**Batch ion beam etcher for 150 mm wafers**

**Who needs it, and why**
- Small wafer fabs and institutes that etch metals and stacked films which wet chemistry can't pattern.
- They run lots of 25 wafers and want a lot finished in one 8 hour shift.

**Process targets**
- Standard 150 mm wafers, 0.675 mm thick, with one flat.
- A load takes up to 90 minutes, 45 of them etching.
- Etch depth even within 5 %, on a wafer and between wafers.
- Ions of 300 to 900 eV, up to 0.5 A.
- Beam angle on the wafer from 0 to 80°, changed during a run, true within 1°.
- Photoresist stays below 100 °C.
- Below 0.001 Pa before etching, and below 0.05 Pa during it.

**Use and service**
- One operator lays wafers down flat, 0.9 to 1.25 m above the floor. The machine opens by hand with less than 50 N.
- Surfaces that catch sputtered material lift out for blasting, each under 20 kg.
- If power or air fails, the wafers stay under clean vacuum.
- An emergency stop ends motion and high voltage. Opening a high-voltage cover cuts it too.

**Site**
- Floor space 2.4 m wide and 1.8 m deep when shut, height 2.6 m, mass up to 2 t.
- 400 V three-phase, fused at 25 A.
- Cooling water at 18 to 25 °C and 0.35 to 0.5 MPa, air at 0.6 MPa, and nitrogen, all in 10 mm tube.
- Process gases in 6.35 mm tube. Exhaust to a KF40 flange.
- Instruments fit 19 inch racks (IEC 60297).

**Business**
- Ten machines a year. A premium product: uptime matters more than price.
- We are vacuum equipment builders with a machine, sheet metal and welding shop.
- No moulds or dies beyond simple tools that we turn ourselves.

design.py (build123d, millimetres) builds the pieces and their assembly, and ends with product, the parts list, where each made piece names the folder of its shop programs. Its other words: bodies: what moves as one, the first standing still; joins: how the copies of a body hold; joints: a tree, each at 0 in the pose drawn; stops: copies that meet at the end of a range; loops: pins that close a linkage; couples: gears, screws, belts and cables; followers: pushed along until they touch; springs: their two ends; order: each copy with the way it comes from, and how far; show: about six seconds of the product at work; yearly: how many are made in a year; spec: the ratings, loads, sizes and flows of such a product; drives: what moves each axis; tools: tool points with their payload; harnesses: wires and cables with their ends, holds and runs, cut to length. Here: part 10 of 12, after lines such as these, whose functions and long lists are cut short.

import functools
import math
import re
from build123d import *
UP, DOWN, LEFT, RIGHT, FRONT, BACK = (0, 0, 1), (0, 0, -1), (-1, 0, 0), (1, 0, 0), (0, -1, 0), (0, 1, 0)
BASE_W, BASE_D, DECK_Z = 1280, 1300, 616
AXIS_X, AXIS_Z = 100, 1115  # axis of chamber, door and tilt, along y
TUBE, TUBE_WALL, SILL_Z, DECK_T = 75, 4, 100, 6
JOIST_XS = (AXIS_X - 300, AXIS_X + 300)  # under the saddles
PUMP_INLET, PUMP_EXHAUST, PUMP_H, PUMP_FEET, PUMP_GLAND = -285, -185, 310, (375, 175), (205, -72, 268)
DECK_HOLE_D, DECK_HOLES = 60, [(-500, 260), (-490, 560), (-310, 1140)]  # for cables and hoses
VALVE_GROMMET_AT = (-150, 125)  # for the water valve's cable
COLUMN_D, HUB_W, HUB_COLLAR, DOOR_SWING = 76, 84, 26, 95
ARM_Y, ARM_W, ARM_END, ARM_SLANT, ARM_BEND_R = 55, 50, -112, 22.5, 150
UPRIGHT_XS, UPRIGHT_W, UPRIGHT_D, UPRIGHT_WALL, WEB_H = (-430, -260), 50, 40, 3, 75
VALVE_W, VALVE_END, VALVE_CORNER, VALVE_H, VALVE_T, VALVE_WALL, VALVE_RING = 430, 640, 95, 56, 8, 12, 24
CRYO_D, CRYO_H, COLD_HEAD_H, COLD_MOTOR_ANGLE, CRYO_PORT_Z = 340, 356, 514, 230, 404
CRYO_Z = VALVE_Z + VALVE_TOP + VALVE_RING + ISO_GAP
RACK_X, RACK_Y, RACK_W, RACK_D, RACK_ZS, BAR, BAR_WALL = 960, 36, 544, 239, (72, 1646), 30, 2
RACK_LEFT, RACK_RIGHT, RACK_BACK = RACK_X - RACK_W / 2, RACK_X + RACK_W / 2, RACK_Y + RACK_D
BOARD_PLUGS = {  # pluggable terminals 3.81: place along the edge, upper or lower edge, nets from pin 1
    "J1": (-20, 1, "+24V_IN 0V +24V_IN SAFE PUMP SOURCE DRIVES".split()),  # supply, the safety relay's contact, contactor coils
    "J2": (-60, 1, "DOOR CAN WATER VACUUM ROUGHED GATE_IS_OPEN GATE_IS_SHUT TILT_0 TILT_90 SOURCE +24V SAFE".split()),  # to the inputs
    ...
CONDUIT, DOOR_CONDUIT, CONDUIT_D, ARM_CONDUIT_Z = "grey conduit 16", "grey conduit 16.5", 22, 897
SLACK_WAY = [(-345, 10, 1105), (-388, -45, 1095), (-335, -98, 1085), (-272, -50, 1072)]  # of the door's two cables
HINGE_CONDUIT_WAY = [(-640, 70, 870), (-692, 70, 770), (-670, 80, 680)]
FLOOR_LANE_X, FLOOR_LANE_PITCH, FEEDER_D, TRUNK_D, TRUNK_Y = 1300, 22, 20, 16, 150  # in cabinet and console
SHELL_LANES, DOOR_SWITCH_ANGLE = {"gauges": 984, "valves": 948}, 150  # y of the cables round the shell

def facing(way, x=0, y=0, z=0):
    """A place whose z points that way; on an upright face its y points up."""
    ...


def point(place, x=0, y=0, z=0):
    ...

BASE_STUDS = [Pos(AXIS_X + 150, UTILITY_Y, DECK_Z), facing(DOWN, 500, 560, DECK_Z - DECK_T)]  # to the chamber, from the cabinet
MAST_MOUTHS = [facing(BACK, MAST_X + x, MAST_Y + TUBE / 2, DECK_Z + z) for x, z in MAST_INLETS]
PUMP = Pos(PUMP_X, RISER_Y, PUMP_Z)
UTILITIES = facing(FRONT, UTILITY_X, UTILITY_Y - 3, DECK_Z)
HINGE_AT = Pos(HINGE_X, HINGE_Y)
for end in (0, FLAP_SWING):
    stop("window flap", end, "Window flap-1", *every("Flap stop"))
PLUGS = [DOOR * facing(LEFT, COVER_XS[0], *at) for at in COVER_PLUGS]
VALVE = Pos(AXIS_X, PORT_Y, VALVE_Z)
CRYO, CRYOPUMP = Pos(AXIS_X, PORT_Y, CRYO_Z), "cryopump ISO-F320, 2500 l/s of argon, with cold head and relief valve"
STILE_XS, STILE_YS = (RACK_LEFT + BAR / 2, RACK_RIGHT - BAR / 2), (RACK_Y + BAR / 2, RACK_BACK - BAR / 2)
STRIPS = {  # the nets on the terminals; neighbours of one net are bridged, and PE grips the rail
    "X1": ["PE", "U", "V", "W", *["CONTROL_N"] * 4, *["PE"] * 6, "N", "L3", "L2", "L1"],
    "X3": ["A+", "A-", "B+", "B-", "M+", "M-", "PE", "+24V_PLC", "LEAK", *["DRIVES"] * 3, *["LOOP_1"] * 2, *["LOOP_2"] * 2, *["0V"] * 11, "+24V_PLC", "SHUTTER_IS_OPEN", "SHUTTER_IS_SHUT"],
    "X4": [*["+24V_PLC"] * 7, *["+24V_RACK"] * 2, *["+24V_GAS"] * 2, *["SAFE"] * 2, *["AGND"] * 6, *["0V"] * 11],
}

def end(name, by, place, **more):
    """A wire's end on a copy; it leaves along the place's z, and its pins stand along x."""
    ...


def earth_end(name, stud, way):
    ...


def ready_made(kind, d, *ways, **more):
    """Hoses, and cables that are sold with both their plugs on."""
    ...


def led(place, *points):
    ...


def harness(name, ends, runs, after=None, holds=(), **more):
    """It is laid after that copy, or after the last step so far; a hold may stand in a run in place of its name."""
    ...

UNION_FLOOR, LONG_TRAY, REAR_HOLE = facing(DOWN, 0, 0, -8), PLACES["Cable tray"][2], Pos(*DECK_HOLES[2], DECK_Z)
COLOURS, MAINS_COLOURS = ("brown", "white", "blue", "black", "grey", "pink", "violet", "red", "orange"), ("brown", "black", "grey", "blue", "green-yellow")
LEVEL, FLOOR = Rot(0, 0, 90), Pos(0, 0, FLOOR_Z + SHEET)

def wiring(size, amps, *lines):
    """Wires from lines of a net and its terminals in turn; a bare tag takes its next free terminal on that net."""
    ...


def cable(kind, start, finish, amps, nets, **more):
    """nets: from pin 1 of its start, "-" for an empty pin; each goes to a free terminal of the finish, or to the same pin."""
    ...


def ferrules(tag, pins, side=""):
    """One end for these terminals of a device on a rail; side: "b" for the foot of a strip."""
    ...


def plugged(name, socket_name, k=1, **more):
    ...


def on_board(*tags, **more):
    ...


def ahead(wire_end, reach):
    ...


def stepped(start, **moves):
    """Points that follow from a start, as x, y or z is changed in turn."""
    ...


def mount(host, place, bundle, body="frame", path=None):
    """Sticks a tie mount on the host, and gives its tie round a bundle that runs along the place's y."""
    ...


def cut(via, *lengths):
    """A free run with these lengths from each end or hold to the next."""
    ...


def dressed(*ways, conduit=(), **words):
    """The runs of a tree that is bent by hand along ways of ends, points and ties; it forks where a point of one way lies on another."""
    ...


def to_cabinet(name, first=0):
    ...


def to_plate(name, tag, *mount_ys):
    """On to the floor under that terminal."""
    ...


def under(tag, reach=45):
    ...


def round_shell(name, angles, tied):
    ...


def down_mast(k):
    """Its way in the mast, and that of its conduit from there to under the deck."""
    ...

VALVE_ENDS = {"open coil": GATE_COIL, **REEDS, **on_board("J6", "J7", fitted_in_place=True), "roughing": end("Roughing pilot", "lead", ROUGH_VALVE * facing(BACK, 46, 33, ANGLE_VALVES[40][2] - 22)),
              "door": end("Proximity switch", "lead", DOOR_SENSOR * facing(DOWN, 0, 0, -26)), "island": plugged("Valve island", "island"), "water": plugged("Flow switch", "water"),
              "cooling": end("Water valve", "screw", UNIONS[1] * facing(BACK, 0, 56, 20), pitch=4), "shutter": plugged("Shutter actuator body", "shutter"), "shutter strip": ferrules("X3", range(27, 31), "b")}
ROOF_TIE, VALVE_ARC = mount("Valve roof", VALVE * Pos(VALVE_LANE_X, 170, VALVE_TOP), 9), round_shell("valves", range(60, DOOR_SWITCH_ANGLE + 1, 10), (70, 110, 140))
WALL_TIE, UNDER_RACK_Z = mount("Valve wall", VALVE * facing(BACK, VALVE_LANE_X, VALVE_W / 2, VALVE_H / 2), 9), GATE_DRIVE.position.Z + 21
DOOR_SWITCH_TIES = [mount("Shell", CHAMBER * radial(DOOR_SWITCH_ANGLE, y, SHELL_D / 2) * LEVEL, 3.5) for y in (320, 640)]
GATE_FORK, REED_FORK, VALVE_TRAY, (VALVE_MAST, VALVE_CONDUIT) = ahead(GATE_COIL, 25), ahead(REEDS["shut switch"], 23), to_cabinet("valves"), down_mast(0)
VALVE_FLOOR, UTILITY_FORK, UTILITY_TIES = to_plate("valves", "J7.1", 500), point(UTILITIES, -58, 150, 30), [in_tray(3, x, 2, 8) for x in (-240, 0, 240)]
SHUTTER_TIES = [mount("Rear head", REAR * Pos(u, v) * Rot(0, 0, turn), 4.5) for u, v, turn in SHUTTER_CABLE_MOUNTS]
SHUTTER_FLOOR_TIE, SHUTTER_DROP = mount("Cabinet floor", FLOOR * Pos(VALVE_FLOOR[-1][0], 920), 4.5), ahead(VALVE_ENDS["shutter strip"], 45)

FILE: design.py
harness("Valves and switches", VALVE_ENDS,
        dressed(["open coil", GATE_FORK, *stepped(GATE_FORK, z=ROOF_TIE["at"][2]), ROOF_TIE, *stepped(WALL_TIE, z=ROOF_TIE["at"][2]), WALL_TIE, *stepped(WALL_TIE, z=1680), *VALVE_ARC.values(),
                 *stepped(point(MAST_MOUTHS[0]), y=915, x=VALVE_ARC[DOOR_SWITCH_ANGLE][0] - 30)[::-1], *VALVE_MAST,
                 *VALVE_CONDUIT, *stepped(VALVE_CONDUIT[-1], z=560), *stepped(VALVE_TRAY[0], x=-530, y=DECK_HOLES[1][1])[::-1], *VALVE_TRAY, *VALVE_FLOOR, under("J7.1"), "J7"],
                ["J6", under("J6.1"), *stepped(VALVE_FLOOR[-1], y=under("J6.1")[1])],
                ["open switch", REED_FORK, *stepped(REED_FORK, x=REED_FORK[0] + 20, z=UNDER_RACK_Z), *stepped(GATE_FORK, z=UNDER_RACK_Z)], ["shut switch", REED_FORK],
                ["roughing", ahead(VALVE_ENDS["roughing"], 27), *stepped(ahead(VALVE_ENDS["roughing"], 27), y=SHELL_LANES["valves"]), VALVE_ARC[120]],
                ["door", ahead(VALVE_ENDS["door"], 50), *stepped(DOOR_SWITCH_TIES[0], y=270), *DOOR_SWITCH_TIES, VALVE_ARC[DOOR_SWITCH_ANGLE]],
                ["island", ahead(VALVE_ENDS["island"], 65), *led(UTILITIES, (-58, 215, 125), (-58, 190, 30)), UTILITY_FORK, mount("Utility panel", UTILITIES * Pos(-30, 80), 8), *led(REAR_HOLE, (14, 12, 40), (14, 12, -80)), *UTILITY_TIES,
                 *stepped(UTILITY_TIES[-1], y=520), *stepped(UTILITY_TIES[-1], z=560, y=470)[1:], *stepped(VALVE_TRAY[0], x=UTILITY_TIES[-1]["at"][0])],
                ["shutter", ahead(VALVE_ENDS["shutter"], 85), *stepped(ahead(VALVE_ENDS["shutter"], 85), y=SHUTTER_TIES[0]["at"][1]), *SHUTTER_TIES, *led(UTILITIES, (-58, 300, 84), (-58, 215, 125))],
                ["shutter strip", SHUTTER_DROP, *stepped(SHUTTER_FLOOR_TIE, y=SHUTTER_DROP[1]), SHUTTER_FLOOR_TIE, VALVE_FLOOR[-1]],
                ["water", ahead(VALVE_ENDS["water"], 65), *led(UTILITIES, (-150, 125, 60), (-75, 125, 50)), UTILITY_FORK],
                ["cooling", ahead(VALVE_ENDS["cooling"], 35), *led(UTILITIES, (-140, 155, -50), *((*VALVE_GROMMET_AT, z) for z in (-45, 0, 60)))], conduit=VALVE_CONDUIT),
        cables=[*(cable("grey 2x0.25 cable", name, "J6", 0.08, f"{net} 0V") for name, net in (("open coil", "GATE_OPEN"), ("roughing", "ROUGH"))),
                *(cable("grey 2x0.14 sensor cable", f"{state} switch", "J6", 0.03, f"+24V GATE_IS_{state.upper()}") for state in ("open", "shut")), cable("grey 3x0.14 sensor cable", "door", "J6", 0.03, "+24V DOOR 0V"),
                cable("grey 4x0.25 cable", "island", "J7", 0.1, "SHUTTER REGEN 0V VENT"), cable("grey 2x0.25 cable", "cooling", "J7", 0.2, "COOLING 0V"),
                cable("grey 3x0.25 sensor cable", "water", "J7", 0.03, "+24V - 0V WATER"),
                {"kind": "grey 4x0.25 sensor cable", "from": "shutter", "to": "shutter strip",
                 "cores": [[STRIPS["X3"][place - 1], str(pin), str(place), COLOURS[pin - 1], 0.03] for pin, place in enumerate((28, 29, 27, 30), 1)]}])

GAUGE_ENDS = {"ion": plugged("Ion gauge", "ion"), "chamber": plugged("Pirani gauge", "pirani"), "foreline": plugged("Pirani gauge", "pirani", 2), "diode": plugged("Cold head", "cryo"),
              "monitor": plugged("Temperature monitor", "monitor sensor", fitted_in_place=True), **{f"channel {k}": plugged("Gauge readout", f"gauge {k}") for k in (1, 2, 3)}}
GAUGE_ARC, GAUGE_TRAY, (GAUGE_MAST, GAUGE_CONDUIT) = round_shell("gauges", range(60, 161, 10), (70, 100, 150)), to_cabinet("gauges"), down_mast(1)
DIODE_TIES = [mount("Cryopump vessel", CRYO * facing(BACK, 0, CRYO_D / 2, 220), 4.4), mount("Valve wall", VALVE * facing(BACK, 0, VALVE_W / 2, VALVE_H / 2), 4.4)]
LOW_TIE = mount("Rear stile-1", facing(RIGHT, RACK_LEFT + BAR, STILE_YS[1], GAUGE_TRAY[-1][2]) * LEVEL, 12)
SKIN_TIES = [mount("Console left skin", facing(RIGHT, RACK_LEFT, TRUNK_Y, z), 9) for z in (890, 1190, 1490)]
GAUGE_HEADER = stepped(SKIN_TIES[-1], z=GAUGE_ENDS["channel 1"]["at"][2], y=238)
harness("Gauges", GAUGE_ENDS,
        dressed(["ion", ahead(GAUGE_ENDS["ion"], 75), *GAUGE_ARC.values(), *stepped(point(MAST_MOUTHS[1]), y=SHELL_LANES["gauges"]),
                 *GAUGE_MAST, *GAUGE_CONDUIT, *stepped(GAUGE_CONDUIT[-1], z=560), *stepped(GAUGE_TRAY[0], x=-550, y=DECK_HOLES[1][1])[::-1], *GAUGE_TRAY, LOW_TIE, *stepped(LOW_TIE, y=230),
                 *stepped(SKIN_TIES[0], z=GAUGE_TRAY[-1][2]), *SKIN_TIES, *GAUGE_HEADER],
                *([f"channel {k}", *stepped(GAUGE_ENDS[f"channel {k}"], y=GAUGE_HEADER[1][1]), GAUGE_HEADER[1]] for k in (3, 2, 1)),
                ["chamber", ahead(GAUGE_ENDS["chamber"], 52), *stepped(ahead(GAUGE_ENDS["chamber"], 52), y=SHELL_LANES["gauges"]), GAUGE_ARC[110]],
                ["diode", *stepped(GAUGE_ENDS["diode"], y=DIODE_TIES[0]["at"][1]), DIODE_TIES[0], *stepped(DIODE_TIES[0], z=CRYO_Z + 100), *stepped(DIODE_TIES[1], z=CRYO_Z + 40), DIODE_TIES[1], GAUGE_ARC[90]],
                ["foreline", ahead(GAUGE_ENDS["foreline"], 58), point(MAST_MOUTHS[1], 0, -280, 8.2), mount("Mast", MAST_MOUTHS[1] * Pos(0, -220), 4.4), *led(MAST_MOUTHS[1], (0, -160, 8.2), (0, 0, 52))],
                ["monitor", *stepped(GAUGE_ENDS["monitor"], y=300, x=GAUGE_TRAY[-1][0], z=GAUGE_TRAY[-1][2])], conduit=GAUGE_CONDUIT),
        cables=ready_made("grey screened gauge cable", 4.4, ("ion", "channel 1"), ("chamber", "channel 2"), ("foreline", "channel 3"), ("diode", "monitor"), amps=0.7))

DOOR_FLOOR, UPRIGHT_FACE = to_plate("door", "J8.1", 540, 700), facing(FRONT, UPRIGHT_XS[1], ARM_Y - UPRIGHT_W / 2, AXIS_Z)
SLACK_TIE, UPRIGHT_TIE = mount("Upright-2", UPRIGHT_FACE * Pos(0, -8) * LEVEL, 15, "door"), mount("Upright-2", UPRIGHT_FACE * Pos(0, -120), CONDUIT_D, "door")
ARM_TIES = [mount("Lower arm", seat * LEVEL, CONDUIT_D, "door") for seat in (facing(FRONT, -400, ARM_Y - ARM_W / 2, ARM_CONDUIT_Z), HINGE_AT * Rot(0, 0, -ARM_SLANT) * facing(FRONT, 75, -HUB_W / 2, ARM_CONDUIT_Z))]
harness("Door cables", {"motors": end("Motor plug", "mould", PLUGS[0] * Pos(0, 0, 52)), "sensors": end("Sensor plug", "mould", PLUGS[1] * Pos(0, 0, 44)), "motor strip": ferrules("X3", range(1, 10), "b"), **on_board("J8")},
        [["motors", 116, SLACK_TIE], ["sensors", 125, SLACK_TIE], cut([SLACK_TIE, *SLACK_WAY, UPRIGHT_TIE], 460),
         {"via": cut([UPRIGHT_TIE, *ARM_TIES, *HINGE_CONDUIT_WAY, mount("Deck", HINGE_AT * Pos(15, -62, DECK_Z) * LEVEL, CONDUIT_D),
                      (-490, 170, 685), (*DECK_HOLES[0], DECK_Z), (-470, 330, 525), (-330, 450, 505), to_cabinet("door")[1]], 197, 164, 470, 850), "cover": DOOR_CONDUIT},
         cut([*to_cabinet("door", 1), *DOOR_FLOOR[:-1]], 321, 241, 392, 361, 540, 160), [DOOR_FLOOR[-2], 150, "J8"], [DOOR_FLOOR[-2], 240, "motor strip"]],
        cables=[cable("grey 9x0.75 screened robot cable", "motors", "motor strip", (4.2, 4.2, 4.2, 4.2, 6, 6, 0, 0.01, 0.01), " ".join(STRIPS["X3"][:9])),
                cable("grey 6x0.14 screened robot cable", "sensors", "J8", 0.02, " ".join(BOARD_PLUGS["J8"][2]))])
harness("Pump cable", {"pump": end("Vane pump", "lead", PUMP * facing(FRONT, *PUMP_GLAND)), "strip": ferrules("X1", range(1, 5), "b")},
        [cut(["pump", (25, 560, 430), (50, 520, 555), (110, 468, 550), *to_cabinet("pump", 2), *to_plate("pump", "X1.2b", 580, 930)[:-1], "strip"], 480, 241, 392, 361, 560, 351, 195)], cables=[cable("4x1.5 cable", "pump", "strip", 4.8, "PE U V W")])
EARTH_WAY = [*to_cabinet("earth", 3), *to_plate("earth", "X1.11b", 505, 725, 985)]
EARTH_TIE = mount("Deck", BASE_STUDS[1] * Pos(0, 58), 5, path=[[0, 0, -40], [0, 100, 0], [0, 0, -80], [200, 0, 0]])
harness("Base bond", {"base": earth_end("Earth stud-2", BASE_STUDS[1], BACK), "X1": ferrules("X1", [11], "b")},
        dressed(["base", EARTH_TIE, *stepped(EARTH_TIE, y=EARTH_WAY[0]["at"][1] - 3, x=JOIST_XS[1] + TUBE / 2 + 5, z=EARTH_WAY[0]["at"][2] + 15), *EARTH_WAY, under("X1.11b"), "X1"]), wires=wiring("6 mm2 green-yellow", 0, "PE base.1 X1.11"))
